Subject: laser welding cells for implant capsules

Hello,

We are the process development group of an implant manufacturer and build our own equipment. We need an enclosed laser welding cell with a three-axis cartesian robot, and expect to build five a year. Operators in an ISO 7 cleanroom load trays by hand through the wall. The machine stands in the service corridor behind it, where engineers must be able to watch the weld and reach the tray.

The parts are titanium capsules, 36 mm across and 12 mm high, with a lid seam on a 28 mm circle. A tray should hold at least 12, weigh no more than 5 kg loaded, be identified by the cell, and go in only one way round. The beam needs at least 450 x 250 x 80 mm of travel and 400 mm/s across the tray, and must follow the seam within 0.1 mm. We add experimental optics, so allow 3 kg beyond the welding head.

Our process is qualified on a 150 W, 1,070 nm fibre laser (19-inch, 3U, 30 kg, 900 W) with a 5U chiller (38 kg, 700 W) and a head with a 120 mm lens. All of it must live in the cell. Argon comes at 6 bar and we use up to 20 l/min; compressed air is also at 6 bar. Mains is 400 V three-phase, and the cell may draw 3.2 kW. Fume must be caught at the weld.

The wall bay is 1,230 mm wide, with its top 2,880 mm above the floor. The cell closes it from bench height up; our builders close it below. With doors shut, and over everything that sticks out, the cell may be 2,000 mm wide and 1,400 mm deep, and weigh 800 kg. It must be a Class 1 laser product to IEC 60825-1, with people on both sides.

Our workshop turns, prints, welds, mills and works sheet. Outside firms cast, mould, forge, extrude, grind, coat and assemble electronics for us.

**Design reasoning**

**What the wall, the tray and the beam ask for**

People stand on two sides. Operators load from the cleanroom and engineers work from the corridor, so the cell needs two guarded openings, each tied to the laser. The capsules are light. The loads that count are the moving axes, the 3 kg of extra optics and 68 kg of laser and chiller. Those two go into a cabinet base, with a deck above it, a hood over the deck and a partition in the wall bay.

**Moving the head over a still tray**

Moving the tray under a fixed beam would put about 13 kg on the last slide: 5 kg of tray, 7 kg of receiver plate and 1.4 kg of clamps. It would also put the slides under the spatter. The Z slide with its head is estimated at 4.3 kg, or 7.3 kg with the extra optics. So the head moves and the tray stays at its loading place.

A bridge on two X beams would be stiffer than one beam with an overhanging Y. But a second beam at the same height would cross the upper third of the loading opening. One X beam therefore stands near the window and Y reaches out toward the wall. Y overhangs its table by 431 mm. At full reach, 13 kg on the beam line gives at most 128 N x 0.43 m = 55 N m at the table's edge. A 76.2 x 38.1 tube under the overhang closes the open channel against twist.

**Screws, motors and what they push**

A belt on a 150 mm pulley circumference would turn 1.27 N m into 53 N, and X moves about 23 kg. Accelerating that at 5 m/s² within the motor's rating would need a gearbox. Ball screws need none.

- **X**: 500 mm stroke, 16 x 10 screw, 400 W motor. Rated thrust is 2π x 1.27 x 0.88 / 0.010 = 700 N, and accelerating 23 kg at 5 m/s² takes 115 N. Peak thrust is 2,100 N. The screw buckles at about 5.1 kN (12.8 mm root, 730 mm long, ends taken as pinned).
- **Y**: 300 mm stroke, 12 x 10 screw, same motor and thrust. It needs 65 N for 13 kg at 5 m/s². Its screw buckles at about 4.0 kN.
- **Z**: 100 mm stroke, 12 x 5 screw, 100 W motor, 350 N rated. The slide with its payload weighs 72 N. The spring brake holds 2π x 0.32 / 0.005 = 400 N without power.

A pair of angular contact bearings takes each screw's thrust, and a floating bearing carries the far end. Their rating at peak thrust is to be confirmed with the supplier. The bodies are sawn from channel extrusion and milled, so that the rails lie against machined shoulders. Carriages, housings and tables are milled 6061. Dowels locate one unit on the next, so an axis can come off and return square.

**A flat floor for the gantry**

The deck is 25 mm aluminium plate, 1,322 x 1,022 mm, faced on both sides, and weighs about 90 kg. In steel it would weigh about 260 kg and take the cell past 800 kg. Two welded S235 brackets, 840 mm apart, carry the X beam. Their feet and tops are milled after welding, which removes the weld distortion and brings both to one height. Saddles with studs and jack screws then allow alignment.

**A tray that goes in one way**

The tray is milled 12 mm plate with 15 nests in a 5 x 3 grid. With capsules and studs it weighs 3.8 kg. Two zero-point clamps, 250 mm apart, hold it by a round stud and a relieved one, so it is located without being forced. Two tapered pins guide it down. They stand 53 mm off the middle, so a tray that is turned round stays up on their tips. A reader between the clamps identifies the tag.

**Keeping the light in**

A hinged hatch would swing into the operator's space, so the loading door lifts, on the machine's side of the wall. It weighs about 72 N. A 25 mm cylinder pulls up with 247 N at 6 bar, and the door sinks by its own weight. A rod lock holds it if the air fails, and a safety edge guards its lower side. Open, it leaves 860 x 250 mm, with at least 164 mm for a hand beside the tray.

On the corridor side, nearly the whole face of the hood is one 6 mm laser protection pane of 10 kg. So wide a pane can be flexed at its free corners, so locks hold both of them as well as the top edge. Opening either door stops the laser and the drives. Steel side panels sit captive in grooves routed into the hood's aluminium tubes. Those tubes have 6.35 mm walls, which take M5 threads directly.

**Argon in, fume out**

A copper nozzle ends 22 mm from the focus. A 38 mm pickup ends 50 mm away on nearly the opposite side. Both ride on the head, so each weld gets the same flow. The filter's 80 m³/h gives about 0.86 m/s at the focus. A flow controller meters up to 25 l/min of argon.

**Laser, heat and power below the deck**

The base is welded from 304 tube, with laser-cut and folded 304 sheet. At five a year, this needs no special tooling. The rack stands behind the centre door and the controls behind two side doors. Laser, chiller and filter give off 1,900 W. A floor fan moving about 450 m³/h keeps their share of the air's rise to 13 K. The drives and the 24 V supply add to it, so the total has to be worked out against the chiller's limit. The loads add up to 900 + 700 + 300 + 64 + 240 + 900 (the motors' output) = 3.1 kW, before losses in the drives and the 24 V supply. With losses, full output would pass 3.2 kW, so the drives hold X and Y to half their rated torque and Z to its full rated torque, limits that are set when the cell is first run. The motors then give at most 500 W, and the sum falls to 2.7 kW. X keeps 0.64 N m. At 5 m/s² it needs 115 x 0.010 / (2π x 0.88) = 0.21 N m for the mass it moves and about 0.28 N m for its screw and rotor, taken as 0.9 kg cm². Screws and bearings are still judged at the motors' own peak.

**Lines that move**

A chain on a shelf in front of X carries the Y and Z motor cables, the sensor bus and the argon tube. It turns at a radius of 68 mm. The fibre is laid at 90 mm, so it stays out of the chain and arches freely under the roof to the head. The fume hose is a self-supporting stretch hose.

**Building and servicing it**

The base is welded and rebrushed, then the controls, gas panel, filter and rack units go in. The deck follows with brackets and fixture. Each axis is built on the bench. Its floating bearing is pressed onto the loose screw by the inner ring, so no press force passes through the balls. Hood, partition, pane and roof close the cell. Filters come out through the screwed left sheet.

**Check against the brief**

- Tray: met, 15 capsules, 3.8 kg, identified, one way round.
- Travel: met, 500 x 300 x 100 mm. Only 6 mm of Z remains below the capsule tops, so lower parts need a raised nest.
- Speed: met, as 400 mm/s takes 2,400 rpm. The X screw, with up to about 660 mm free between bearing and nut, whirls near 3,600 rpm if its ends are taken as pinned, so X must be held to the usual four fifths of that, 2,880 rpm or 480 mm/s.
- Extra 3 kg: met for Z's thrust, 72 N against 350 N rated. On Y's guides, 128 N x 0.216 m / 0.060 m puts about 460 N on each rail, to be checked against the supplier's rating.
- Seam within 0.1 mm: not shown. A capsule can lie 0.1 mm off centre in its nest, which takes the whole allowance. The seam camera must correct each path, and the error that remains has to be worked out before release, then to be tested at full Y reach, where the overhang is weakest.
- Size: met, 1,502 mm wide from the emergency stop on the left side to the door hinges on the right, and 1,242 mm deep from the main switch's 34 mm knob to the operators' emergency stop. The base has no frame standing out on the left, where it could trip an engineer who comes for the filters.
- Wall bay: met for fit, 1,223 mm wide over a screw head and 2,866 mm high. The gaps, 10 mm in all across and 16 mm above, have no seal in the model yet; one must be added.
- Mass: estimated at 700 kg, to be weighed.
- Laser, chiller and head housed: met for 3U and 5U. The brief gives no depths, so the buyer must confirm the 500 mm drawn.
- Mains: to be tested. With X and Y held to half their rated torque and Z to its full rated torque, the loads add up to 2.7 kW, which leaves 0.5 kW for losses in the drives and the 24 V supply. The axes rarely need even that; X needs only 115 N x 0.48 m/s = 55 W for the mass it moves, besides what spins up its screw and rotor.
- Argon: met, 25 l/min.
- Watching the weld and reaching the tray: possible through the glazed door, but beneath the X beam. An engineer has to stoop to see the weld, and the tray's near edge is 530 mm in. Whether that will do is still to be asked of the buyer.
- Fume capture: to be tested, together with whether the suction disturbs the argon.
- Class 1 and ISO 7: to be tested. How long pane, brush and loading door withstand a stray beam has to be worked out first.

One weakness concerns the builders. The cover over the laser's hoses faces the wall, so the lower closure needs a door there, which the buyer hasn't agreed to yet. A main switch on that side would be out of the engineers' reach. It therefore sits on the fixed panel on the right of the centre door, which the open door doesn't cover, and takes a padlock, so that engineers can cut and lock off the mains.

design.py (build123d, millimetres) builds the pieces and their assembly, and ends with product, the parts list, where each made piece names the folder of its shop programs. Its other words: bodies: what moves as one, the first standing still; joins: how the copies of a body hold; joints: a tree, each at 0 in the pose drawn; loops: pins that close a linkage; couples: gears, screws, belts and cables; cables: drawn only; order: each copy with the way it comes from, and how far; show: about six seconds of the product at work; along: threaded on before the wire is fixed; carries: the load of its use; yearly: how many are made in a year; spec: the ratings, loads, sizes and flows of such a product; drives: what moves each axis; tools: tool points with their payload. Part 1 of 6:

FILE: design.py
"""Enclosed laser welding cell: cabinet base, hood, cleanroom partition and a three-axis gantry over a clamped tray."""
import math
from collections import defaultdict
from dataclasses import dataclass

from build123d import *


X, Y, Z = Vector(1, 0, 0), Vector(0, 1, 0), Vector(0, 0, 1)
SIDES = (-1, 1)
ON_BASE = (Align.CENTER, Align.CENTER, Align.MIN)

# ---------------------------------------------------------------- stock and standards
SKIN, PANEL, STOUT, STRIP = 1.52, 1.9, 2.28, 3.04  # sheet gauges
PLATE_5, PLATE_6, PLATE_10, PLATE_16 = 4.76, 6.35, 9.53, 15.88
BEND_RADIUS = {SKIN: 2, STOUT: 3, PLATE_5: 6}
G18, G14 = 9.73, 13.16  # ISO 228 pipe threads G1/8 and G1/4
PITCH = {3: 0.5, 4: 0.7, 5: 0.8, 6: 1, 8: 1.25, 10: 1.5, 16: 2, G18: 0.907, G14: 1.337}
CLEARANCE = {3: 3.4, 4: 4.5, 5: 5.5, 6: 6.6, 8: 9, 10: 11}  # ISO 273 medium
COUNTERBORE = {3: 6.5, 4: 8, 5: 10, 6: 11, 8: 15}
DOWEL_GRIP, DOWEL_SLIP = 0.02, 0.03  # a dowel is tight in one piece and slips into the other
DOWEL_SIZE, DOWEL_HOLD, DOWEL_PULL = (6, 16), 10, (4, 6)  # ISO 8735: a puller is screwed into its M4 thread
CLINCH, CLINCH_SHANK = {3: (4.2, 6.3, 1.5), 4: (5.4, 7.9, 2), 5: (6.4, 8.7, 2)}, 0.9  # clinch nuts: hole, diameter, height
CAP, BUTTON, GRUB, STUD, DOWEL = "ISO4762", "ISO7380", "ISO4026", "ROD", "ISO8735"
FASTENER_NAME = {CAP: "Cap screw M", BUTTON: "Button screw M", GRUB: "Set screw M", STUD: "Stud M", DOWEL: "Dowel "}
CAP_HEAD = {3: (5.5, 2.5), 4: (7, 3), 5: (8.5, 4), 6: (10, 5), 8: (13, 6), 10: (16, 8)}  # diameter, key
BUTTON_HEAD = {3: (5.7, 2), 4: (7.6, 2.5), 5: (9.5, 3)}
WASHER = {4: (4.3, 9, 0.8), 10: (10.5, 20, 2)}  # ISO 7089
SEALING_RING = {G18: (10, 13.5, 1), G14: (14, 18, 1.5)}  # DIN 7603 A

# ---------------------------------------------------------------- base
WIDTH, DEPTH = 1400, 1100
BASE_BOTTOM, BASE_TOP = 100, 806
TUBE, RAIL_HEIGHT, TUBE_WALL, TUBE_RADIUS = 50.8, 41.275, 2.5, 4
BEARER_WALL, CASING_WALL = 6.35, 5  # as thick as the screws that are tapped into them
MULLION_X = 378.5
INNER_WIDTH, INNER_DEPTH = WIDTH - 2 * TUBE, DEPTH - 2 * TUBE
OPENING_HEIGHT = BASE_TOP - BASE_BOTTOM - 2 * RAIL_HEIGHT
OPENING_Z = (BASE_BOTTOM + BASE_TOP) / 2
CENTRE_OPENING = 2 * MULLION_X - TUBE
NARROW_OPENING = INNER_WIDTH / 2 - MULLION_X - TUBE / 2
NARROW_X = (INNER_WIDTH - NARROW_OPENING) / 2
FLOOR_Z = BASE_BOTTOM + RAIL_HEIGHT + STOUT
FLOOR_LAP = 15  # on the side rails
FOOT_INSET, FOOT_PLATE, FOOT_PAD, FOOT_HEIGHT = 70, 100, 80, 125
DOOR_GAP, DOOR_DEPTH, MEETING_GAP = 6, 20.6, 4
DOOR_HEIGHT = OPENING_HEIGHT - 2 * DOOR_GAP
SIDE_DOOR_WIDTH = (INNER_DEPTH - MEETING_GAP) / 2 - DOOR_GAP
PANEL_STANDOFF, PANEL_SCREWS = 22, (175, 413)
REBATE_DEPTH = SKIN + PANEL_STANDOFF
REBATE, NARROW_REBATE, GASKET = 30, 45, (14, 4)  # the doors squeeze the soft foam by a quarter
HINGE_SPACING, KNUCKLE, KNUCKLE_LENGTH, HINGE_PIN = 430, 10, 25, 5
LOCK_INSET, LOCK_SPACING, LOCK_BARREL, LOCK_FLATS, LOCK_HEAD = 54, 495, 16, 13.5, 22
LOCK_GRIP = REBATE_DEPTH + STRIP + 0.1
LATCH_X, LATCH_DIAMETER, LATCH_HEIGHT = 280, 88, 13
LOCK_CAM, LATCH_CAM, TONGUE, TONGUE_RAMP = 48, 58, (20, 4), (2, 15)  # the ramp's lift and angle
VENT, VENT_PITCH, VENT_COLUMNS, VENT_ROWS = (100, 6), 14, (-400, -285, -170), 26
VENT_GAP, VENT_SCREW_INSET = 2, 16
BACK_OPENING, BACK_LAP = (700, 500), 30  # gives onto the hoses and plugs of laser and cooler

# ---------------------------------------------------------------- inside the base
RACK_PANEL, RACK_HOLES, RACK_OPENING, RACK_UNIT, RACK_HOLE_INSET = 482.6, 465, 450, 44.45, 37.7  # IEC 60297 19-inch rack, 3U and 5U panels
RACK_Y, RACK_DEPTH, RACK_HEIGHT, RACK_GAP = 120, 520, 410, 0.8
RACK_ANGLE, RACK_LEDGE, ANGLE_WALL = 31.75, 50.8, 3
COOLER_Z, COOLER_UNITS, LASER_Z, LASER_UNITS = 180, 5, 410, 3
FILTER_AT, FILTER_SIZE, FILTER_PORT_Z = (-527, 655), (220, 400, 490), 590
FAN_AT, FAN_SIZE, FAN_BORE, FAN_HOLES = (0, 830), (225, 80), 205, 170  # about 450 m3/h as fitted: 1900 W warm the air by 13 K
ELECTRIC_X, ELECTRIC_WIDTH, ELECTRIC_TOP, FOOT_FLANGE = MULLION_X + TUBE / 2, 880, 800, 32
DRIVE_YS, DRIVE_SIZE = (200, 270, 340), (50, 170, 150)
UPPER_ROW, LOWER_ROW, DIN_YS, DIN_LENGTH = 620, 310, (760, 330), 400
DIN_SPOTS = [(DIN_YS[0], UPPER_ROW), *[(y, LOWER_ROW) for y in DIN_YS]]
DIN_WIDTH, DIN_HEIGHT = 35, 7.5  # EN 60715 TH35 rail
MODULES = {  # y, z, width, height, depth, terminal pitch
    "PLC": (640, UPPER_ROW, 140, 100, 75, 12),
    "Safety controller": (770, UPPER_ROW, 90, 100, 115, 11),
    "Network switch": (846, UPPER_ROW, 48, 100, 80, 12),
    "Fuse module": (914, UPPER_ROW, 72, 90, 90, 9),
    "Power supply": (600, LOWER_ROW, 60, 124, 115, 12),
    "Terminal row": (690, LOWER_ROW, 96, 60, 48, 8),
    "Contactor": (775, LOWER_ROW, 45, 80, 90, 11),
    "Earth bar": (864, LOWER_ROW, 30, 60, 48, 5),
    "Circuit breaker": (910, LOWER_ROW, 54, 86, 70, 18),
    "Drive breaker": (500, LOWER_ROW, 18, 86, 70, 18),
    "Branch breaker": (480, LOWER_ROW, 18, 86, 70, 18),
}
CONTACTOR_PITCH, BRANCH_PITCH, BRANCHES = 50, 20, ("power supply", "laser", "cooler", "fume filter", "fan")
BOARD_Y, BOARD_SIZE, BOARD_HOLES, BOARD_STANDOFF, BOARD_TERMINAL_PITCH = 460, (80, 56, 1.6), (70, 46), 12, 18
GAS_PANEL_AT, GAS_PANEL_SIZE, SUPPLY_PORT = (-527, 220), (200, 330), (-370, 190)
AIR_LINE, AIR_VALVE, AIR_VALVE_X, AIR_VALVE_HOLES = (140, 27), (36, 50, 50), 66, 66  # the line's height and its distance from the panel
FLOW_CONTROLLER, FLOW_HEIGHT, FLOW_HOLES = (110, 100, 38), 212, 70
MAIN_SWITCH_AT, MAIN_SWITCH_DEPTH, MAINS_GLAND_AT, EARTH_AT = (NARROW_X, 640), 42, (590, 930), (960, 470)
MAINS_CORD, MOTOR_CABLE = 12, 9

# ---------------------------------------------------------------- hood and partition
POST_WIDTH, PROFILE, PROFILE_WALL, PROFILE_RADIUS = 76.2, 38.1, 6.35, 2  # stock aluminium tubes
SILL_HEIGHT, HEAD_HEIGHT, SILL_NOSE, SILL_SEAM, SEAM_DEPTH = 57.15, 28.575, 12, 39, 1
GROOVE_INSET, GROOVE_WIDTH, GROOVE_DEPTH, PANEL_PLAY, PANEL_CORD = 9, 2.4, 5, 1.6, 2
HOOD_TOP, PARTITION_TOP, PARTITION_LEFT = 2048, 2862, -520
HOOD_HEIGHT, PARTITION_HEIGHT = HOOD_TOP - BASE_TOP, PARTITION_TOP - BASE_TOP
PARTITION_WIDTH = WIDTH / 2 - PARTITION_LEFT
PARTITION_X = PARTITION_LEFT + PARTITION_WIDTH / 2
WINDOW_WIDTH, SIDE_SPAN, REAR_SPAN = WIDTH - 2 * POST_WIDTH, DEPTH - 2 * PROFILE, PARTITION_WIDTH - 2 * POST_WIDTH
WINDOW_HEIGHT = HOOD_HEIGHT - SILL_HEIGHT - HEAD_HEIGHT
WINDOW_Z = BASE_TOP + SILL_HEIGHT + WINDOW_HEIGHT / 2
INSIDE_X = WIDTH / 2 - PROFILE
ROOF_OVERHANG, ROOF_LIP, BEAM_X = 10, 12, 54
CORNER_ANGLE, CLEAT, CONNECTOR_LENGTH = (63.5, 38.1, 4), (25.4, 25.4, 4), 25
CLEAT_HOLE, CORNER_HOLES, CORNER_LEG = 17, (26, 53), [("Corner angle", CORNER_ANGLE[2])]
STOP_OVERLAP, WINDOW_SEAL = 40, (10, 14.5)
PANE_Y, PANE_THICKNESS, PANE_GAP = PROFILE - 18, 6, 5
PANE_HINGE_SPACING, PANE_HINGE_AXIS = 618, (10, 10)
BACKING, BACKING_HOLES, BACKING_EDGE = (20, 60), 22, 5  # spreads the pull of a hinge or the stay over the pane
STAY_RADIUS, STAY_ARM, STAY_Y, STAY_DROP, WINDOW_SWING = 250, (500, 10, 3), 13, 20, 137  # lies in the gap over the pane
STAY_PIN, STAY_HEAD, STAY_SLOT, STAY_KEYHOLE = 6, 11, 6.5, (12, 14)  # the keyhole's diameter and its distance from the pin
EDGE_LOCK, EDGE_LOCK_SPACING, EDGE_LOCK_HOLES, EDGE_POLE = (30, 130, 25), 1000, 116, (22, 80)  # guard locks at both corners of the closing edge
EDGE_ARMATURE, EDGE_ARMATURE_HOLES, PULL = 108, 94, (15, 80, 2)  # the pull's depth, length and thickness
GUARD_X, GUARD_SIZE, GUARD_LUG = 0, (120, 45, 30), 46
LAMP_AT, LAMP_SIZE = (-195, 900), (420, 44, 40)
UPPER_SCREW_INSET, UPPER_SCREW_PITCH, UPPER_SCREW_ZS = 16, 255, range(2126, 2817, 230)
CASING_TUBE = (38.1, 63.5)
SLEEVE = (10, 30)  # takes a screw's pull through the hollow of a post
SHOE_DROP, SHOE_TONGUE, SHOE_SCREW_ZS = 40, (38, 150), (870, 940)  # the partition stands on two shoes that reach up into it
SIDE_SCREW_AT = (1138, 852)
WALL_LAP = 20  # of the rear wall over the base, against stray light
HATCH_SIZE, HATCH_Z = (860, 280), 1080  # loading opening
BRUSH, BRUSH_INSET, HATCH_SCREW_INSET, HATCH_SCREW_PITCH = (12, 10), 4, 24, 200  # black pile round the opening, which the door presses down by 2
GATE_SIZE, GATE_STROKE = (1020, 330), 300  # loading door
SAFETY_EDGE, SAFETY_EDGE_FLANGE, SAFETY_EDGE_PITCH = (900, 25, 12), (14, 2), 280
INTERLOCK, INTERLOCK_AT, INTERLOCK_HOLES = (40, 150, 38), (-464, 1135), (20, 60)  # at: the mouth of its slot
KEY_BLADE, KEY_RISE, KEY_HOLES, KEY_ANGLE_LENGTH = (16, 3, 28), 30, 20, 40  # the blade's width, thickness and depth in the slot
SHAFT, SHAFT_SPACING, SHAFT_ZS = 16, 960, (885, 1785)
HOLDER_CENTRE, HOLDER_HOLES, BUSH_CENTRE, BUSH_HOLES, BUSH_WING = 27, 38, 19, (36, 60), 32.5  # SK16 and SC16L
HOLDER_WIDTH, HOLDER_SLIT, HOLDER_PAD = 25, 1.5, (56, 24)
CYLINDER_Z, CYLINDER_NOSE, ROD_REACH, ROD_PITCH = 1578, 22, 50, 1.25  # ISO 6432 cylinder, 25 bore
ROD_LOCK, BARREL, BARREL_LENGTH = 48, 26.5, GATE_STROKE + 64
CYLINDER_ANGLE, LUG_ANGLE, CYLINDER_ANGLE_LENGTH = (50.8, 50.8, PLATE_6), (38.1, 38.1, PLATE_6), 80
TOUCH_AT, TOUCH_SIZE, BUTTON_Z, STOP_X, BUTTON_XS = (430, 1580), (280, 200), 1400, 540, (340, 400, 460)
CONSOLE_AT, CONSOLE_OPENING, CONSOLE_LAP = (440, 1565), (300, 430), 25  # the controls come off the fascia on one plate
STOP_STATION, STOP_STATION_AT, STOP_STATION_HOLES, STOP_LEAD_HOLE = (68, 53), (150, 838), 52, 8  # beside the service door
BUTTON_HOLE = 22.3  # IEC 60947-5-1
WALL_PORT, TOUCH_SOCKET = (480, 1740), 8

# ---------------------------------------------------------------- deck, brackets and fixture
DECK_THICKNESS, DECK_GAP = 25, 1  # faced on both sides
DECK_Z = BASE_TOP + DECK_THICKNESS
GROMMET, GROMMET_WALL = 44, 3
PORTS = {"fibre": (-626, 405), "axes": (605, 208), "rear": (600, 990), "door": (540, 990),
         "gas in": (-300, 275), "gas out": (-110, 262), "sensor": (132, 145), "fixture": (76, 655)}
BRACKET_XS, BRACKET_WIDTH = (-540, 300), 130
BRACKET_PLATE = 14  # foot and top are milled flat and parallel after welding, both brackets to one height
BRACKET_FOOT, BRACKET_FOOT_Y, BRACKET_SCREWS = (200, 218), 221, (166, 160)
BRACKET_TOP, BRACKET_TOP_Y = (176, 194), 283
GUSSET_FOOT, GUSSET_HEAD = (122, 312), (192, 355)
WEB_Y = 290
GANTRY_Y, GANTRY_Z, CARRIAGE_X = 315, 1125, -140
SADDLE, SADDLE_Y, SADDLE_HOLES, SADDLE_DOWELS = (150, 152, 19), 301, (100, 102), 60
SEAT_Z = GANTRY_Z - SADDLE[2]
GUSSET_HEIGHT = SEAT_Z - DECK_Z - 2 * BRACKET_PLATE
STUD_Y, STUD_SPACING, ADJUSTER, ADJUSTER_Y = 238, 100, (102, 20, 19), 208
MOUNT_XS, MOUNT_YS = (-385, 90), (110, 396)
MANIFOLD, MANIFOLD_AT, GALLERY_HEIGHT, GAUGE_SPACING, HOSE_PORT_XS = (176, 46, 68), (-112, 145), 50, 134, (-67, -45)
GAS_HOSE, BARB_TOP = 14, 27
COVER_SIZE, COVER_AT = (870, 520, 100), (35, 660)
FIXTURE = PORTS["fixture"]
PILLAR, PILLAR_GRID, RECEIVER = (30, 84), (300, 90), (340, 130, 20)
CLAMP_SPACING, CLAMP, CLAMP_PILOT, CLAMP_HOLES, CLAMP_STUD = 250, (80, 20), (40, 8), 44, (20, 16)
STUD_PILOT, SWORD_PILOT, SWORD_LAND, SWORD_RELIEF = (12, 3), 18, 2.5, 0.5  # the sword stud's pilot is oblong, so it fits one way only
SPIGOT, SPIGOT_DEPTH, SPIGOT_PLAY = (16, 3), 3.5, 0.5  # of pillars and guide pins; two pillars locate the receiver and two have play
GUIDE_PIN, GUIDE_PIN_CONE, GUIDE_PIN_Y = (20, 46), (4, 12), 53  # off the middle, so a tray that is turned round stays on their tips
TRAY_EAR, HAND_SLOT, HAND_BAR = (42, 140), (32, 100), 20
TRAY, NESTS, NEST_PITCH, NEST_DEPTH, WORKPIECE, TAG = (420, 250, 12), (5, 3), (84, 80), 3, (36, 12), (20, 3)
RECEIVER_Z = DECK_Z + PILLAR[1] + RECEIVER[2]
TRAY_Z = RECEIVER_Z + CLAMP[1]
WELD_Z = TRAY_Z + TRAY[2] - NEST_DEPTH + WORKPIECE[1]
SEAM_RADIUS = 14
DUCT_AT, DUCT_Z, DUCT_REACH, DUCT_HOLES, FUME_HOSE = (325, 655), 880, 80, 50, 38


# ---------------------------------------------------------------- linear units; their insides
@dataclass(frozen=True)
class Guide:
    """A profile rail and its block."""
    name: str
    rail: tuple  # width, height, waist
    pitch: float
    screw: tuple  # thread, length, counterbore diameter, counterbore depth
    block: tuple  # length, steel length, width, underside, top
    holes: tuple  # pitch along, pitch across, depth
    grams: tuple  # rail per mm, block


@dataclass(frozen=True)
class Servo:
    flange: float
    length: float
    pilot: float
    circle: float
    screw: int
    shaft: tuple  # diameter, length


@dataclass(frozen=True)
class Size:
    """The cross-section of a ball screw unit. Heights count from the body's underside."""
    width: float
    height: float
    wall: float
    floor: float
    axis: float
    guide: Guide
    track: float  # rail to rail
    wheelbase: float  # block to block
    carriage: float
    keel: tuple  # width, underside
    table_holes: tuple  # thread, pitch along
    screw: float
    journal: float  # length, with the lock nut's thread
    drive_end: tuple  # diameter, length
    nut: tuple  # diameter, length, flange diameter, flange thickness, flange width, flange height
    nut_screws: tuple  # thread, length, bolt circle, angles
    fixed: tuple  # bearing bore, outside, width
    floating: tuple
    lock_nut: tuple  # diameter, length, pitch
    cap: tuple  # side, hole pitch

    @property
    def mouth(self):
        """The width between the body's lips."""
        return self.track + EAR_WIDTH + 2 * EAR_GAP

    @property
    def rail_seat(self):
        """The height of the two grooves whose inner shoulders line up the rails."""
        return self.floor - RAIL_GROOVE[0]

    @property
    def housing_width(self):
        return self.cap[0] + 2 * (BUFFER[0] + 1)

    @property
    def lip(self):
        """Heights of the lips' underside and top."""
        return self.height + STRIP - self.wall, self.height + STRIP


@dataclass(frozen=True)
class Unit:
    """A linear unit. Its x runs from the drive housing's inner face toward the far end."""
    name: str
    size: Size
    servo: Servo
    stroke: float
    lead: float
    drawn: float  # travel from the drive end, as drawn
    housing: float
    chamber: float
    coupling: tuple  # diameter, length

    @property
    def span(self):
        return self.stroke + self.size.carriage + 2 * (BUFFER[1] + RESERVE)

    @property
    def thread(self):
        """The ball screw's length between its bearings."""
        return self.span + NUT_RECESS

    @property
    def centre(self):
        return BUFFER[1] + RESERVE + self.size.carriage / 2 + self.drawn


BUFFER, BUFFER_RISE, RESERVE = (12, 20), 12, 11  # two at each end, which can give 12 before any metal meets
RAIL_GROOVE = (1.5, 0.3, 7)  # depth, play on the outer side, corner radius
END_BLOCK, NUT_RECESS, COVER_SEAT, MOTOR_FLANGE, SERVO_FLANGE, PILOT_DEPTH = 24, 8, 14, 10, 7, 3
EAR_WIDTH, EAR_RISE, EAR_GAP, CARRIAGE_GAP, BLOCK_SCREW, TABLE = 12, 7, 2, 4, 12, 12
BEARING_SHOULDER, BEARING_FLOAT, JOURNAL_RELIEF, ACCESS_HOLE = (2, 3), 0.4, 3, 6
BEARING_NIP, JOURNAL_GRIP = 0.2, 0.005  # the thrust bearings stand proud under their cap; the floating bearing is tight on its k5 journal
COUPLING_GAP, COUPLING_HUB, CLAMP_SCREW_INSET = 2, 8, 3.5
SENSOR_LENGTH, NUT_PLAY = 16, 0.3  # a ball nut is centred on its screw before it is tightened
BODY_HOLES, BODY_DOWELS, TABLE_DOWEL = ((-47, 41), 84), (-45, 40), 16  # along, across
GUIDE_15 = Guide("15, standard", (15, 15, 11), 60, (4, 16, 7.5, 5.3), (61.4, 39.4, 34, 4.3, 28), (26, 26, 5), (1.45, 180))
GUIDE_MINI = Guide("miniature 15, standard", (15, 10, 12.6), 40, (3, 10, 6, 4.5), (42.1, 26.7, 32, 4, 16), (20, 25, 4), (1.06, 59))
SERVO_60 = Servo(flange=60, length=120, pilot=50, circle=70, screw=5, shaft=(14, 30))
SERVO_40 = Servo(flange=40, length=110, pilot=30, circle=46, screw=4, shaft=(8, 25))
LARGE = Size(width=124, height=79, wall=6, floor=15, axis=47, guide=GUIDE_15, track=76, wheelbase=98, carriage=160, keel=(40, 27), table_holes=(6, 130),
             screw=16, journal=26, drive_end=(10, 14), nut=(28, 57, 48, 10, 40, 48), nut_screws=(5, 20, 38, (45, 135, 225, 315)),  # DIN 69051 nut
             fixed=(12, 28, 8), floating=(10, 26, 8), lock_nut=(21, 8, 1), cap=(40, 30))
SMALL = Size(width=100, height=55, wall=3, floor=12, axis=33, guide=GUIDE_MINI, track=60, wheelbase=44, carriage=96, keel=(26, 18), table_holes=(5, 72),
             screw=12, journal=22, drive_end=(6, 12), nut=(24, 42, 40, 8, 40, 30), nut_screws=(4, 14, 32, (0, 180)),
             fixed=(8, 22, 7), floating=(6, 19, 6), lock_nut=(16, 6.5, 0.75), cap=(34, 24))
UNIT_X = Unit("X", LARGE, SERVO_60, stroke=500, lead=10, drawn=250, housing=76, chamber=36, coupling=(30, 32))
UNIT_Y = Unit("Y", SMALL, SERVO_60, stroke=300, lead=10, drawn=0, housing=67, chamber=32, coupling=(28, 28))
UNIT_Z = Unit("Z", SMALL, SERVO_40, stroke=100, lead=5, drawn=50, housing=60, chamber=26, coupling=(20, 24))
X_BODY_ENDS = (-620, 436)
X_ORIGIN = CARRIAGE_X + UNIT_X.centre
X_BODY_SPAN = (X_ORIGIN - X_BODY_ENDS[1], X_ORIGIN - X_BODY_ENDS[0])
X_CABLE_OFFSET, X_CABLE_HOLE = -41, 25
X_COVERS = {"X motor cover": (-COVER_SEAT, X_BODY_SPAN[0]), "X end cover": (UNIT_X.span + END_BLOCK, X_BODY_SPAN[1])}  # inner and outer end
GANTRY_FRONT = GANTRY_Y - LARGE.width / 2
X_TABLE_Z = GANTRY_Z + LARGE.height + EAR_RISE
Y_ORIGIN, Y_UNDERSIDE = 326, X_TABLE_Z + TABLE
Y_TABLE_Z = Y_UNDERSIDE + SMALL.height + EAR_RISE
Y_BEAM, Y_BEAM_SPAN, Y_BEAM_HOLES, KEY_HOLE = (76.2, 38.1, 3), (54, 464), (range(68, 450, 127), 32), 12  # closes the overhanging channel against twist
GREASE_PLUG_AT, TABLE_END_PITCH = (8, 28), 30
Z_AXIS_X, Z_BACK, Z_ORIGIN = -35, 400, 1320
UPRIGHT_THICKNESS, UPRIGHT_LEFT, UPRIGHT_ZS = 15, -175, (1262, 1417)
UPRIGHT_SCREWS, UPRIGHT_DOWELS = (-14, 8, 30), (-26, 43)
ARM_X, ARM_REACH, ARM_HEIGHT, ARM_GUSSET, ARM_FLANGE = -106, 195, 36, 58, 34
ARM_FITTING = (-170, -24)
LOOP_CLIP, LOOP_CLIP_HOLE, LOOP_FOOT_Y, LOOP_HEAD_Z = (18, 12, 1.4), 17, 600, 1385  # P-clips at both ends of the cable loop beside Y

# ---------------------------------------------------------------- head and cable chain
HEAD_PLATE_Y, HEAD_PLATE_THICKNESS = Z_BACK + SMALL.height + EAR_RISE, 10
HEAD_PLATE_XS, HEAD_PLATE_ZS = (-80, -30, 100), (1142, 1240, 1460)
BEAM_AT, HEAD_BLOCK, HEAD_Z, HEAD_HOLES = (76, 505), (50, 66, 70), 1200, (30, 50)
LENS_Z, FOCAL_LENGTH = 1140, 120
COLLIMATOR_Z, FIBRE_PLUG_Z = 1290, 1450
FOCUS = Vector(*BEAM_AT, LENS_Z - FOCAL_LENGTH)
VALVE, VALVE_X, VALVE_Z = (28, 20, 30), 42, 1200
NOZZLE_TUBE, NOZZLE_BEND, NOZZLE_STANDOFF, NOZZLE_SOCKET = (6.35, 1), (45, 18), 22, 8
NOZZLE_START = Vector(VALVE_X, HEAD_PLATE_Y - VALVE[1] / 2, VALVE_Z - VALVE[2] / 2 + NOZZLE_SOCKET)
NOZZLE_OFFSET = Vector(FOCUS.X - NOZZLE_START.X, FOCUS.Y - NOZZLE_START.Y)
PICKUP_TUBE, PICKUP_BEND, PICKUP_STANDOFF, PICKUP_TOP = (38.1, 1.5), (45, 76.2), 50, 1240  # draws the fume off beside the focus
PICKUP_OFFSET = X.rotate(Axis.Z, 35) * -100
PICKUP_START, PICKUP_HOLDER_Z, PICKUP_FLANGE, PICKUP_HOLES = Vector(*BEAM_AT, PICKUP_TOP) - PICKUP_OFFSET, 1175, (56, 34), 36
CAMERA, CAMERA_MOUNT, C_MOUNT_PITCH, CAMERA_Z = (29, 42), (25.4, 20), 0.794, 1215  # looks along the beam; C-mount


def aimed_legs(start, bend, standoff):
    """The two straights of a tube that drops from start and bends toward the focus."""
    slope, aside = math.radians(bend[0]), math.hypot(FOCUS.X - start.X, FOCUS.Y - start.Y)
    back = bend[1] * math.tan(slope / 2)
    return start.Z - FOCUS.Z - aside / math.tan(slope) - back, aside / math.sin(slope) - back - standoff


NOZZLE_LEGS, PICKUP_LEGS = aimed_legs(NOZZLE_START, NOZZLE_BEND, NOZZLE_STANDOFF), aimed_legs(PICKUP_START, PICKUP_BEND, PICKUP_STANDOFF)
HOSE_CLIP_AT, WALL_CLIP_Y, WALL_CLIP_ZS, WALL_CLIP_REACH, HOSE_CLIP_REACH = (76, 1440), 100, (1190, 1438), 24, 10
FIBRE_CLIP_Y, LEAD_CLIP_XS, LEAD_Z = 62, (-300, 30, 400), GANTRY_Z + 16
LINK_PITCH, LINK_WIDTH, LINK_HEIGHT, LINK_PLATE, LINK_PIN, LINK_PLAY, LINK_BEND = 42, 75, 22, 3, 8, 0.2, 36
LOWER_LINKS, UPPER_LINKS, RESTING_LINKS, CHAIN_END = 20, 4, 17, 57
CHAIN_START, CHAIN_Y, SHELF_Z, SHELF_XS, SHELF_WIDTH, SHELF_FLANGE = 437, 208, 1188, (-540, 500), 85, 26
CHAIN_HEADINGS = [180] * LOWER_LINKS + list(range(180 - LINK_BEND, 0, -LINK_BEND)) + [0] * UPPER_LINKS
CHAIN_PINS = [Vector(CHAIN_START, CHAIN_Y, SHELF_Z + LINK_HEIGHT / 2)]
for heading in CHAIN_HEADINGS:
    CHAIN_PINS.append(CHAIN_PINS[-1] + X.rotate(Axis.Y, -heading) * LINK_PITCH)
DRIVER_WIDTH, CHAIN_END_HOLES, CABLE_CLAMP = 40, (37, 32), (12, 62, 17)
LANES = {"Y motor": (-24.5, MOTOR_CABLE), "argon": (-7, 6), "Z motor": (5, MOTOR_CABLE), "bus": (25, 5)}  # place across the chain, diameter
DRIVER_HEIGHT = CHAIN_PINS[-1].Z - LINK_HEIGHT / 2 - X_TABLE_Z
LAMP_PLUG_AT, LAMP_PLUG_WAY, LAMP_PLUG_LENGTH = (-660, 112, 1803), (0, 0.6, -0.8), 96
FIBRE_TIES = [((-640, 135, 1640), (0.36, 0.5, 0.79)), ((-500, 294, 1782), (0.7, 0.6, 0.38)), ((-250, 456, 1861), (0.83, 0.52, 0.16)), ((0, 642, 1871), (0.9, 0.4, -0.12))]


# ---------------------------------------------------------------- places and fastenings
@dataclass(frozen=True)
class Bore:
    """A drilled hole, in its piece's coordinates."""
    at: tuple
    way: tuple
    d: float
    depth: float
    through: bool = True
    pitch: float = 0  # tapped
    sink: float = 0  # counterbored
    reamed: bool = False

    @property
    def core(self):
        return round(self.d - self.pitch - 0.2 * self.reamed + 0.001, 1)

    @property
    def core_depth(self):
        return self.depth + (0 if self.through else 2.5 * self.pitch + self.reamed)

    @property
    def sink_d(self):
        return next(COUNTERBORE[size] for size, d in CLEARANCE.items() if d == self.d)


@dataclass(frozen=True)
class Fixing:
    """Screws that enter at seats, pass the layers (piece, thickness) and hold in the last piece."""
    standard: str
    d: int
    length: float
    seats: list
    way: Vector
    layers: list
    into: str
    wall: float
    sink: float
    clinched: bool

    def holes(self, piece):
        """(offset from the seat, sizes) of each hole that the screws need in that piece."""
        offset, pin = 0, self.standard == DOWEL
        for name, thickness in self.layers:
            if name == piece:
                yield offset, dict(d=self.d - DOWEL_GRIP if pin else CLEARANCE[self.d], depth=thickness, sink=0 if pin or offset else self.sink, reamed=pin)
            offset += thickness
        if self.into == piece and self.clinched:
            yield offset, dict(d=CLINCH[self.d][0], depth=self.wall)
        elif self.into == piece:
            depth = self.wall or math.ceil(self.length + self.sink - offset + 1.5 * PITCH[self.d])
            yield offset, dict(d=self.d + DOWEL_SLIP if pin else self.d, depth=depth, through=bool(self.wall), pitch=0 if pin else PITCH[self.d], reamed=pin)


AT, BODIES, CLINCHED, DOWELLED = (defaultdict(list) for _ in range(4))
FIXINGS, FASTENERS = [], {}


def frame(origin, x=X, z=Z):
    return Location(Plane(origin, x_dir=x, z_dir=z))


def point(at, *xyz):
    return (at * Pos(*xyz)).position


def direction(at, way):
    return point(at, way) - at.position


def digits(vector):
    return tuple(round(v, 4) + 0.0 for v in vector)


def grid(along, across, x=0, y=0):
    return [(x + i * along / 2, y + j * across / 2) for i in (SIDES if along else (0,)) for j in (SIDES if across else (0,))]


def round_edge(along, across, x=0, y=0):
    """The corners of a rectangle and the middles of its sides."""
    return grid(along, across, x, y) + grid(along, 0, x, y) + grid(0, across, x, y)


def place(piece, *locations, body="frame"):
    """Sets copies of a piece on a body, and gives their names."""
    names = [f"{piece}-{len(AT[piece]) + k + 1}" for k in range(len(locations))]
    AT[piece] += locations
    BODIES[body] += names
    return names


def piece_of(copy):
    return copy.rpartition("-")[0]


def where(copy):
    piece, _, number = copy.rpartition("-")
    return AT[piece][int(number) - 1]


def clinch(piece, d, spots, way):
    """Sets clinch nuts on the far face of the nearest copy of a sheet."""
    for spot in spots:
        number = min(range(len(AT[piece])), key=lambda k: (AT[piece][k].position - spot).length) + 1
        CLINCHED[f"{piece}-{number}"] += place(f"Clinch nut M{d}", Location(Plane(spot, z_dir=way)))


def fasten(standard, d, length, seats, way, layers, into, wall=0, sink=0, body="frame", on=Location(), clinched=False):
    """Sets screws or dowels, with seats and way given in the frame `on`, and notes the holes that they need."""
    seats, way = [point(on, seat) for seat in seats], direction(on, way)
    piece = f"{FASTENER_NAME[standard]}{d}x{length}"
    if standard != DOWEL:
        FASTENERS[piece] = f"{standard} M{d}x{length}"
    FIXINGS.append(Fixing(standard, d, length, seats, way, layers, into, wall, sink, clinched))
    if clinched:
        clinch(into, d, [seat + way * (wall + sum(thickness for _, thickness in layers)) for seat in seats], way)
    return place(piece, *[Location(Plane(seat + way * sink, z_dir=way if standard == DOWEL else -way)) for seat in seats], body=body)


def dowel(seats, way, tight, thickness, into, body="frame", on=Location(), wall=0):
    """Sets dowels that are pressed into the copy `tight` and slip into the piece behind it."""
    names = fasten(DOWEL, *DOWEL_SIZE, seats, way, [(piece_of(tight), thickness)], into, wall, thickness - DOWEL_HOLD, body, on)
    DOWELLED[tight] += names
    return names


def screw_holes(piece, shape=None):
    """The holes that the fastenings need in a piece: those within its shape, or else those of the nearest copy."""
    box, found = shape and shape.bounding_box(), []
    for fixing in FIXINGS:
        for offset, sizes in fixing.holes(piece):
            for mouth in (seat + fixing.way * offset for seat in fixing.seats):
                for at in AT[piece] if shape else [min(AT[piece], key=lambda at: (at.position - mouth).length)]:
                    start, way = point(at.inverse(), mouth), direction(at.inverse(), fixing.way)
                    if not shape or all(low < v < high for low, v, high in zip(box.min, start + way * 0.5, box.max)):
                        found.append(Bore(digits(start), digits(way), **sizes))
    return list({(bore.at, bore.way): bore for bore in sorted(found, key=lambda bore: bore.depth)}.values())


# ---------------------------------------------------------------- layout: base
POST_X, POST_YS = (WIDTH - TUBE) / 2, (TUBE / 2, DEPTH - TUBE / 2)
RAIL_ZS = (BASE_BOTTOM + RAIL_HEIGHT / 2, BASE_TOP - RAIL_HEIGHT / 2)
base_posts = place("Base post", *[Pos(s * POST_X, y, BASE_BOTTOM) for y in POST_YS for s in SIDES])
long_rails = place("Base long tube", *[frame((-INNER_WIDTH / 2, y, z), Y, X) for z in RAIL_ZS for y in POST_YS])
side_rails = place("Base cross tube", *[frame((s * POST_X, TUBE, z), X, Y) for z in RAIL_ZS for s in SIDES])
floor_bearers = place("Base cross tube", *[frame((s * (RACK_OPENING / 2 + TUBE / 2), TUBE, RAIL_ZS[0]), X, Y) for s in SIDES])
deck_bearers = place("Deck bearer", *[frame((s * MULLION_X, TUBE, RAIL_ZS[1]), X, Y) for s in SIDES])
mullions = place("Mullion", *[Pos(s * MULLION_X, POST_YS[0], BASE_BOTTOM + RAIL_HEIGHT) for s in SIDES])
FEET = grid(WIDTH - 2 * FOOT_INSET, DEPTH - 2 * FOOT_INSET, 0, DEPTH / 2)
foot_plates = place("Foot plate", *[Pos(x, y, BASE_BOTTOM - PLATE_16) for x, y in FEET])
foot_nuts = place("Nut M16", *[frame((x, y, BASE_BOTTOM - PLATE_16), X, -Z) for x, y in FEET])
feet = place("Levelling foot", *[Pos(x, y, 0) for x, y in FEET])
floor_sheet = place("Floor sheet", Pos(0, DEPTH / 2, FLOOR_Z - STOUT))
BACK_FACE, LEFT_FACE = frame((0, DEPTH - DOOR_GAP, OPENING_Z), X, -Y), frame((DOOR_GAP - WIDTH / 2, DEPTH / 2, OPENING_Z), Y, X)
back_sheet, vent_sheet = place("Back sheet", BACK_FACE), place("Vent sheet", LEFT_FACE)
vent_rebate = place("Vent rebate", LEFT_FACE * Pos(0, 0, SKIN))
VENT_SEATS = [(*p, 0) for along in (INNER_DEPTH - 2 * VENT_SCREW_INSET, 0) for p in grid(along, OPENING_HEIGHT - 2 * VENT_SCREW_INSET)]
vent_screws = fasten(BUTTON, 5, 8, VENT_SEATS, Z, [("Vent sheet", SKIN)], "Vent rebate", STRIP, on=LEFT_FACE, clinched=True)
back_cover = place("Back cover", BACK_FACE * Pos(0, 0, -SKIN))
back_screws = fasten(BUTTON, 5, 8, [(*p, -SKIN) for p in round_edge(*[side + BACK_LAP for side in BACK_OPENING])], Z, [("Back cover", SKIN)], "Back sheet", SKIN,
                     on=BACK_FACE, clinched=True)

CENTRE_FACE, SIDE_FACE = frame((0, 0, OPENING_Z), X, Y), frame((WIDTH / 2, DEPTH / 2, OPENING_Z), Y, -X)
NARROW_FACES = [frame((s * NARROW_X, 0, OPENING_Z), X, Y) for s in SIDES]
BEHIND, BETWEEN = Pos(0, 0, REBATE_DEPTH), Pos(0, 0, REBATE_DEPTH - GASKET[1])
rebates = place("Centre rebate", CENTRE_FACE * BEHIND) + place("Narrow rebate", *[f * BEHIND for f in NARROW_FACES]) + place("Side rebate", SIDE_FACE * BEHIND)
gaskets = place("Centre gasket", CENTRE_FACE * BETWEEN) + place("Narrow gasket", *[f * BETWEEN for f in NARROW_FACES])
gaskets += place("Side gasket", *[SIDE_FACE * BETWEEN * Pos(*p) for p in grid(INNER_DEPTH / 2, 0)])
narrow_panel, switch_panel = place("Narrow panel", NARROW_FACES[0]), place("Switch panel", NARROW_FACES[1])
PANEL_SEATS = [point(face, *p) for face in NARROW_FACES for p in grid(*PANEL_SCREWS)]
panel_standoffs = place("Standoff", *[frame(seat + Y * REBATE_DEPTH, X, -Y) for seat in PANEL_SEATS])
clinch("Narrow rebate", 5, [seat + Y * (REBATE_DEPTH + STRIP) for seat in PANEL_SEATS], Y)
panel_screws = [copy for piece, seats in (("Narrow panel", PANEL_SEATS[:4]), ("Switch panel", PANEL_SEATS[4:]))
                for copy in fasten(BUTTON, 5, 10, seats, Y, [(piece, SKIN)], "Standoff")]


def hang_door(name, piece, at, width, post, lock, lock_places):
    """A base door, hinged at its -x edge, with its quarter-turn locks."""
    axis, inward = point(at, -(width + DOOR_GAP) / 2, 0, -KNUCKLE / 2), direction(at, Z)
    hinges = [frame(axis + Z * s * HINGE_SPACING / 2, inward, Z) for s in SIDES]
    door = dict(name=name, at=at, axis=axis, post=post, leaf=place(piece, at, body=name), locks=[],
                fixed=place("Hinge frame knuckle", *[h * Pos(0, 0, -KNUCKLE_LENGTH) for h in hinges]),
                moving=place("Hinge door knuckle", *hinges, body=name), pins=place("Hinge pin", *hinges))
    for k, spot in enumerate(lock_places):
        body = f"{name} lock {k + 1}"
        door["locks"].append(dict(
            name=body, at=at * spot, barrel=place(f"{lock} housing", at * spot, body=name), nut=place("Barrel nut", at * spot * Pos(0, 0, SKIN), body=name),
            plug=place(f"{lock} spindle", at * spot, body=body), cam=place(f"{lock} tongue", at * spot * Pos(0, 0, LOCK_GRIP), body=body)))
    return door


SIDE_LOCKS = [Location((SIDE_DOOR_WIDTH / 2 - LOCK_INSET, s * LOCK_SPACING / 2, 0), (0, 0, s * 90)) for s in SIDES]
doors = [hang_door("centre door", "Centre door", CENTRE_FACE, CENTRE_OPENING - 2 * DOOR_GAP, mullions[0], "Latch", [Pos(LATCH_X, 0, 0)])]
for s, name, post in ((-1, "front side door", base_posts[1]), (1, "rear side door", base_posts[3])):
    at = frame((WIDTH / 2, (DEPTH + s * (SIDE_DOOR_WIDTH + MEETING_GAP)) / 2, OPENING_Z), Y * -s, -X)
    doors.append(hang_door(name, "Side door", at, SIDE_DOOR_WIDTH, post, "Lock", SIDE_LOCKS))

# ---------------------------------------------------------------- layout: laser, supply and controls
RACK_X = RACK_OPENING / 2 + RACK_ANGLE
rack_fronts = place("Rack left upright", Pos(-RACK_X, RACK_Y, FLOOR_Z)) + place("Rack right upright", frame((RACK_X, RACK_Y, FLOOR_Z), Y))
rack_rears = place("Rack rear upright", frame((-RACK_X, RACK_Y + RACK_DEPTH, FLOOR_Z), -Y), frame((RACK_X, RACK_Y + RACK_DEPTH, FLOOR_Z), -X))
LEDGE_LENGTH = RACK_DEPTH - 24
rack_ledges = place("Rack ledge", *[frame((s * (RACK_X - ANGLE_WALL), RACK_Y + (RACK_DEPTH + s * LEDGE_LENGTH) / 2, z), X * -s, Y * -s)
                                    for z in (COOLER_Z, LASER_Z) for s in SIDES])
rack_units, rack_screws = [], []
for piece, z, units in (("Cooler", COOLER_Z, COOLER_UNITS), ("Laser source", LASER_Z, LASER_UNITS)):
    rack_units += place(piece, Pos(0, RACK_Y, z))
    for s, upright in zip(SIDES, ("Rack left upright", "Rack right upright")):
        seats = [(s * RACK_HOLES / 2, RACK_Y - 3, z + h) for h in (RACK_HOLE_INSET, units * RACK_UNIT - RACK_GAP - RACK_HOLE_INSET)]
        rack_screws += fasten(BUTTON, 5, 10, seats, Y, [(piece, 3)], upright, ANGLE_WALL, clinched=True)
fume_filter = place("Fume filter", Pos(*FILTER_AT, FLOOR_Z))
filter_screws = fasten(BUTTON, 5, 8, [(*p, FLOOR_Z + 3) for p in grid(160, FILTER_SIZE[1] + 40, *FILTER_AT)], -Z, [("Fume filter", 3)], "Floor sheet", STOUT, clinched=True)
FAN_PLACE = Pos(*FAN_AT, FLOOR_Z)
fan = place("Cabinet fan", FAN_PLACE)
fan_screws = fasten(BUTTON, 4, 10, [(*p, -STOUT) for p in grid(FAN_HOLES, FAN_HOLES)], Z, [("Floor sheet", STOUT)], "Cabinet fan", on=FAN_PLACE)
SWITCH_PLACE = frame((MAIN_SWITCH_AT[0], 0, MAIN_SWITCH_AT[1]), X, -Y)
main_switch = place("Main switch knob", SWITCH_PLACE) + place("Main switch block", SWITCH_PLACE)
GLAND_PLACE = frame((*MAINS_GLAND_AT, FLOOR_Z - STOUT), X, -Z)
mains_gland = place("Mains gland", GLAND_PLACE) + place("Gland nut", Pos(*MAINS_GLAND_AT, FLOOR_Z))

ELECTRIC = frame((ELECTRIC_X + STOUT, 0, 0), Y, X)  # the plate's face; its x and y are the cell's y and z
electric_plate = place("Electrical plate", ELECTRIC * Pos(DEPTH / 2, FLOOR_Z, -STOUT))
electric_screws = fasten(BUTTON, 5, 10, [(y, RAIL_ZS[1], 0) for y in (140, 550, 960)], -Z, [("Electrical plate", STOUT)], "Deck bearer", BEARER_WALL, on=ELECTRIC)
electric_screws += fasten(BUTTON, 5, 8, [(y, FLOOR_Z + STOUT, 18) for y in (140, 530, 972)], -Y, [("Electrical plate", STOUT)], "Floor sheet", STOUT, on=ELECTRIC, clinched=True)
ON_PLATE = dict(into="Electrical plate", wall=STOUT, on=ELECTRIC, clinched=True)
servo_drives = place("Servo drive", *[ELECTRIC * Pos(y, UPPER_ROW) for y in DRIVE_YS])
gear_screws = fasten(BUTTON, 5, 8, [(*p, 3) for y in DRIVE_YS for p in grid(0, DRIVE_SIZE[1] + 24, y, UPPER_ROW)], -Z, [("Servo drive", 3)], **ON_PLATE)
din_rails = place("DIN rail", *[ELECTRIC * Pos(*spot) for spot in DIN_SPOTS])
gear_screws += fasten(BUTTON, 5, 8, [(*p, 1) for spot in DIN_SPOTS for p in grid(DIN_LENGTH - 100, 0, *spot)], -Z, [("DIN rail", 1)], **ON_PLATE)
din_modules = [copy for piece, (y, z, *_) in MODULES.items() for copy in place(piece, ELECTRIC * Pos(y, z))]
din_modules += place("Contactor", AT["Contactor"][0] * Pos(CONTACTOR_PITCH, 0))
din_modules += place("Branch breaker", *[AT["Branch breaker"][0] * Pos(-k * BRANCH_PITCH, 0) for k in range(1, len(BRANCHES))])
BOARD_SEATS = grid(*BOARD_HOLES, BOARD_Y, UPPER_ROW)
board_standoffs = place("Board standoff", *[ELECTRIC * Pos(*p) for p in BOARD_SEATS])
clinch("Electrical plate", 3, [point(ELECTRIC, *p, -STOUT) for p in BOARD_SEATS], -X)
brake_board = place("Brake board", ELECTRIC * Pos(BOARD_Y, UPPER_ROW, BOARD_STANDOFF))
board_screws = fasten(BUTTON, 3, 8, [(*p, BOARD_STANDOFF + BOARD_SIZE[2]) for p in BOARD_SEATS], -Z, [("", BOARD_SIZE[2])], "Board standoff", on=ELECTRIC)

earth_lug = place("Earth lug", ELECTRIC * Pos(*EARTH_AT))
earth_screw = fasten(BUTTON, 5, 8, [(*EARTH_AT, 1)], -Z, [("Earth lug", 1)], **ON_PLATE)

supply_grommet = place("Wall grommet", Pos(*SUPPLY_PORT, FLOOR_Z))
GAS = frame((*GAS_PANEL_AT, FLOOR_Z), X, -Y)
gas_panel = place("Gas panel", GAS)
gas_panel_screws = fasten(BUTTON, 5, 8, [(s * 85, STOUT, 20) for s in SIDES], -Y, [("Gas panel", STOUT)], "Floor sheet", STOUT, on=GAS, clinched=True)
gas_units = place("Valve terminal", GAS * Pos(0, 270, STOUT)) + place("Filter regulator", GAS * Pos(0, AIR_LINE[0], STOUT))
gas_unit_screws = fasten(BUTTON, 5, 10, [(s * 62, 0, 4) for s in SIDES], -Z, [("Valve terminal", 4)], "Gas panel", STOUT, on=where(gas_units[0]), clinched=True)
gas_unit_screws += fasten(BUTTON, 5, 10, [(s * 34, 0, 4) for s in SIDES], -Z, [("Filter regulator", 4)], "Gas panel", STOUT, on=where(gas_units[1]), clinched=True)
air_valves, air_valve_screws = [], []
for s, piece in zip(SIDES, ("Dump valve", "Shut-off valve")):
    air_valves += place(piece, GAS * Pos(s * AIR_VALVE_X, AIR_LINE[0], STOUT))
    air_valve_screws += fasten(BUTTON, 5, 10, [(*p, 4) for p in grid(0, AIR_VALVE_HOLES)], -Z, [(piece, 4)], "Gas panel", STOUT, on=AT[piece][0], clinched=True)
FLOW_PLACE = GAS * frame((0, FLOW_HEIGHT, 0), X, -Z)
flow_controller = place("Argon flow controller", FLOW_PLACE)
flow_screws = fasten(BUTTON, 4, 8, [(*p, -STOUT) for p in grid(FLOW_HOLES, 0)], Z, [("Gas panel", STOUT)], "Argon flow controller", on=FLOW_PLACE)

# ---------------------------------------------------------------- layout: deck, brackets, manifold and fixture
deck = place("Deck", Pos(0, DEPTH / 2, BASE_TOP))
deck_screws = fasten(CAP, 6, 25, [(s * MULLION_X, y, DECK_Z) for s in SIDES for y in (85, DEPTH / 2, DEPTH - 85)], -Z, [("Deck", DECK_THICKNESS)], "Deck bearer", BEARER_WALL, 7)
MOUNT_PORTS = ("gas in", "gas out")
grommets = place("Deck grommet", *[Pos(*p, DECK_Z + PLATE_6 * (name in MOUNT_PORTS)) for name, p in PORTS.items()])
brackets, FOOT_TOP = [], DECK_Z + BRACKET_PLATE

for x in BRACKET_XS:
    foot = place("Bracket foot", frame((x, BRACKET_FOOT_Y, FOOT_TOP), X, -Z))
    brackets.append(dict(
        foot=foot,
        gussets=place("Bracket gusset", *[frame((x + s * (BRACKET_WIDTH - PLATE_10) / 2 - PLATE_10 / 2, 0, FOOT_TOP), Y, X) for s in SIDES]),
        web=place("Bracket web", frame((x, WEB_Y + PLATE_10, FOOT_TOP + GUSSET_HEIGHT / 2), X, -Y)),
        top=place("Bracket top", Pos(x, BRACKET_TOP_Y, SEAT_Z - BRACKET_PLATE)),
        dowels=dowel([(*p, FOOT_TOP) for p in grid(BRACKET_SCREWS[0], 0, x, BRACKET_FOOT_Y)], -Z, foot[0], BRACKET_PLATE, "Deck", wall=DECK_THICKNESS),
        screws=fasten(CAP, 10, 30, [(*p, FOOT_TOP) for p in grid(*BRACKET_SCREWS, x, BRACKET_FOOT_Y)], -Z, [("Bracket foot", BRACKET_PLATE)], "Deck", DECK_THICKNESS)))
saddles = place("Saddle", *[Pos(x, SADDLE_Y, SEAT_Z) for x in BRACKET_XS])
saddle_screws = fasten(CAP, 8, 25, [(*p, SEAT_Z) for x in BRACKET_XS for p in grid(*SADDLE_HOLES, x, GANTRY_Y)], Z, [("Saddle", SADDLE[2])], "X body", LARGE.floor, 8.5)
saddle_dowels = [pin for saddle, x in zip(saddles, BRACKET_XS)
                 for pin in dowel([(*p, SEAT_Z) for p in grid(SADDLE_DOWELS, 0, x, GANTRY_Y)], Z, saddle, SADDLE[2], "X body", wall=LARGE.floor)]
STUD_SPOTS = [p for x in BRACKET_XS for p in grid(STUD_SPACING, 0, x, STUD_Y)]
STUD_PROUD = 48
studs = fasten(STUD, 10, 80, [(*p, GANTRY_Z + STUD_PROUD) for p in STUD_SPOTS], -Z, [("", STUD_PROUD), ("Saddle", SADDLE[2])], "Bracket top", BRACKET_PLATE)
stud_washers = place("Washer M10", *[Pos(*p, GANTRY_Z) for p in STUD_SPOTS])
stud_nuts = place("Nut M10", *[Pos(*p, GANTRY_Z + WASHER[10][2]) for p in STUD_SPOTS])
seat_screws = fasten(CAP, 8, 25, [(x + s * 25, GANTRY_Y + 40, SEAT_Z - BRACKET_PLATE) for x in BRACKET_XS for s in SIDES], Z, [("Bracket top", BRACKET_PLATE)], "Saddle", SADDLE[2])
adjusters = place("Adjusting block", *[Pos(x, ADJUSTER_Y, SEAT_Z) for x in BRACKET_XS])
adjuster_screws = fasten(CAP, 6, 30, [(x + s * 36, ADJUSTER_Y, SEAT_Z + ADJUSTER[2]) for x in BRACKET_XS for s in SIDES], -Z,
                         [("Adjusting block", ADJUSTER[2])], "Bracket top", BRACKET_PLATE)
JACK_Y = SADDLE_Y - SADDLE[1] / 2 - 30
jack_screws = fasten(GRUB, 6, 30, [(x, JACK_Y, SEAT_Z + ADJUSTER[2] / 2) for x in BRACKET_XS], Y, [("", ADJUSTER_Y - ADJUSTER[1] / 2 - JACK_Y)], "Adjusting block", ADJUSTER[1])

MANIFOLD_PLACE = Pos(*MANIFOLD_AT, DECK_Z + PLATE_6)
gas_mount, manifold = place("Manifold mount", Pos(0, 0, DECK_Z)), place("Gas manifold", MANIFOLD_PLACE)
mount_screws = fasten(BUTTON, 5, 16, [(x, y, DECK_Z + PLATE_6) for x in (MOUNT_XS[0] + 45, MOUNT_XS[1] - 45) for y in (MOUNT_YS[0] + 55, MOUNT_YS[1] - 30)], -Z, [("Manifold mount", PLATE_6)], "Deck")
manifold_screws = fasten(CAP, 6, 45, [(s * 30, 0, -PLATE_6 - DECK_THICKNESS) for s in SIDES], Z, [("Deck", DECK_THICKNESS), ("Manifold mount", PLATE_6)], "Gas manifold", on=MANIFOLD_PLACE)
SWITCH_PORTS = [frame((s * MANIFOLD[0] / 2, 0, GALLERY_HEIGHT), Y * s, X * s) for s in SIDES]
GAUGE_PORTS = [frame((s * GAUGE_SPACING / 2, -MANIFOLD[1] / 2, GALLERY_HEIGHT), X, -Y) for s in SIDES]
HOSE_PORTS = [Pos(x, 0, MANIFOLD[2]) for x in HOSE_PORT_XS]
sealing_rings = place("Sealing ring 14", *[MANIFOLD_PLACE * p for p in SWITCH_PORTS]) + place("Sealing ring 10", *[MANIFOLD_PLACE * p for p in GAUGE_PORTS + HOSE_PORTS])
ON_RING = {size: Pos(0, 0, ring[2]) for size, ring in SEALING_RING.items()}
pressure_switches = place("Pressure switch", *[MANIFOLD_PLACE * p * ON_RING[G14] for p in SWITCH_PORTS])
SWITCH_LENGTH, PLUG_LENGTH = 66, 36
sensor_plugs = place("Sensor plug", *[at * Pos(0, 0, SWITCH_LENGTH) for at in AT["Pressure switch"]])
gauges = place("Pressure gauge", *[MANIFOLD_PLACE * p * ON_RING[G18] for p in GAUGE_PORTS])
hose_fittings = place("Hose fitting", *[MANIFOLD_PLACE * p * ON_RING[G18] for p in HOSE_PORTS])
hose_clamps = place("Ear clamp", *[at * Pos(0, 0, 12) for at in AT["Hose fitting"]])

PILLAR_SPOTS, CLAMP_SPOTS = grid(*PILLAR_GRID, *FIXTURE), grid(CLAMP_SPACING, 0, *FIXTURE)
PILLAR_SEATS = [(p, SPIGOT[0] + SPIGOT_PLAY * (p[0] * p[1] < 0)) for p in grid(*PILLAR_GRID)]
GUIDE_SPOTS = grid(CLAMP_SPACING, 0, 0, GUIDE_PIN_Y)
UNDER_SEAT = {piece: [(piece, thickness - SPIGOT_DEPTH), ("", SPIGOT_DEPTH - SPIGOT[1])] for piece, thickness in (("Deck", DECK_THICKNESS), ("Tray receiver", RECEIVER[2]))}
pillars = place("Receiver pillar", *[Pos(*p, DECK_Z) for p in PILLAR_SPOTS])
pillar_screws = fasten(CAP, 8, 40, [(*p, BASE_TOP) for p in PILLAR_SPOTS], Z, UNDER_SEAT["Deck"], "Receiver pillar")
receiver = place("Tray receiver", Pos(*FIXTURE, RECEIVER_Z - RECEIVER[2]))
receiver_screws = fasten(CAP, 8, 25, [(*p, RECEIVER_Z) for p in PILLAR_SPOTS], -Z, UNDER_SEAT["Tray receiver"], "Receiver pillar", sink=9)
guide_pins = place("Guide pin", *[Pos(*FIXTURE, RECEIVER_Z) * Pos(*p) for p in GUIDE_SPOTS])
guide_screws = fasten(CAP, 8, 25, [(*p, 0) for p in GUIDE_SPOTS], Z, UNDER_SEAT["Tray receiver"], "Guide pin", sink=9, on=where(receiver[0]))
clamps = place("Zero point clamp", *[Pos(*p, RECEIVER_Z) for p in CLAMP_SPOTS])
clamp_screws = fasten(CAP, 6, 20, [(*q, TRAY_Z) for p in CLAMP_SPOTS for q in grid(CLAMP_HOLES, CLAMP_HOLES, *p)], -Z, [("Zero point clamp", CLAMP[1])], "Tray receiver", sink=8)
reader = place("RFID reader", Pos(*FIXTURE, RECEIVER_Z))
reader_screws = fasten(BUTTON, 4, 10, [(*p, RECEIVER_Z + 4) for p in grid(54, 0, *FIXTURE)], -Z, [("RFID reader", 4)], "Tray receiver")
tray, tray_tag = place("Tray", Pos(*FIXTURE, TRAY_Z)), place("RFID tag", Pos(*FIXTURE, TRAY_Z))
tray_studs = place("Tray stud", Pos(*CLAMP_SPOTS[0], TRAY_Z)) + place("Tray sword stud", Pos(*CLAMP_SPOTS[1], TRAY_Z))
stud_screws = [screw for stud in tray_studs for screw in fasten(CAP, 6, 20, [(0, 0, -CLAMP_STUD[1])], Z, [(piece_of(stud), CLAMP_STUD[1] + STUD_PILOT[1])],
                                                                "Tray", TRAY[2] - STUD_PILOT[1], 7, on=where(stud))]
NEST_SPOTS = [((i - (NESTS[0] - 1) / 2) * NEST_PITCH[0], (j - (NESTS[1] - 1) / 2) * NEST_PITCH[1]) for j in range(NESTS[1]) for i in range(NESTS[0])]
workpieces = place("Workpiece", *[Pos(*FIXTURE, WELD_Z - WORKPIECE[1]) * Pos(*p) for p in NEST_SPOTS])
COVER_TOP = DECK_Z + COVER_SIZE[2]
low_cover = place("Low cover", frame((*COVER_AT, COVER_TOP), X, -Z))
duct = place("Duct elbow", Pos(*DUCT_AT, DECK_Z))
duct_screws = fasten(BUTTON, 5, 12, [(*p, DECK_Z + 3) for p in grid(DUCT_HOLES, DUCT_HOLES, *DUCT_AT)], -Z, [("Duct elbow", 3)], "Deck")
HOSE_PASSAGE = Vector(COVER_AT[0] + COVER_SIZE[0] / 2, DUCT_AT[1], DUCT_Z)
hose_grommet = place("Wall grommet", frame(HOSE_PASSAGE, Y, X))


def cleat(foot, away, piece, wall):
    """An angle that holds a wall down on the deck."""
    at = frame(Vector(*foot, DECK_Z), away, away.cross(Z))
    return dict(away=away, angle=place("Cleat", at * Pos(0, 0, -CONNECTOR_LENGTH / 2)),
                screws=fasten(BUTTON, 5, 12, [(CLEAT_HOLE, CLEAT[2], 0)], -Y, [("Cleat", CLEAT[2])], "Deck", on=at)
                + fasten(BUTTON, 5, 10, [(CLEAT[2], CLEAT_HOLE, 0)], -X, [("Cleat", CLEAT[2])], piece, wall, on=at, clinched=wall < PROFILE_WALL))


cover_cleats = [cleat((COVER_AT[0] + s * 300, COVER_AT[1] + COVER_SIZE[1] / 2), Y, "Low cover", STOUT) for s in SIDES]
cover_cleats.append(cleat((COVER_AT[0] + COVER_SIZE[0] / 2, COVER_AT[1] - 180), X, "Low cover", STOUT))


# ---------------------------------------------------------------- layout: the three axes
def sensor_ports(unit):
    """The limit switches look through the wall at the guide blocks, just past each end of the stroke."""
    size = unit.size
    reach = (unit.stroke + size.wheelbase + size.guide.block[1]) / 2 + 6
    side = 1 if unit is UNIT_Y else -1
    return [frame((unit.span / 2 + s * reach, side * size.width / 2, size.rail_seat + size.guide.block[4] - 6), X, Y * side) for s in SIDES]


def buffer_seats(size, far):
    """Two on the drive housing, beside the bearing cap, or two on the cheeks of the end block."""
    x, across, way = (0, size.track, -X) if far else (-BEARING_NIP, size.housing_width - BUFFER[0], X)
    return [frame((*p, size.axis + BUFFER_RISE), Y, way) for p in grid(0, across, x)]
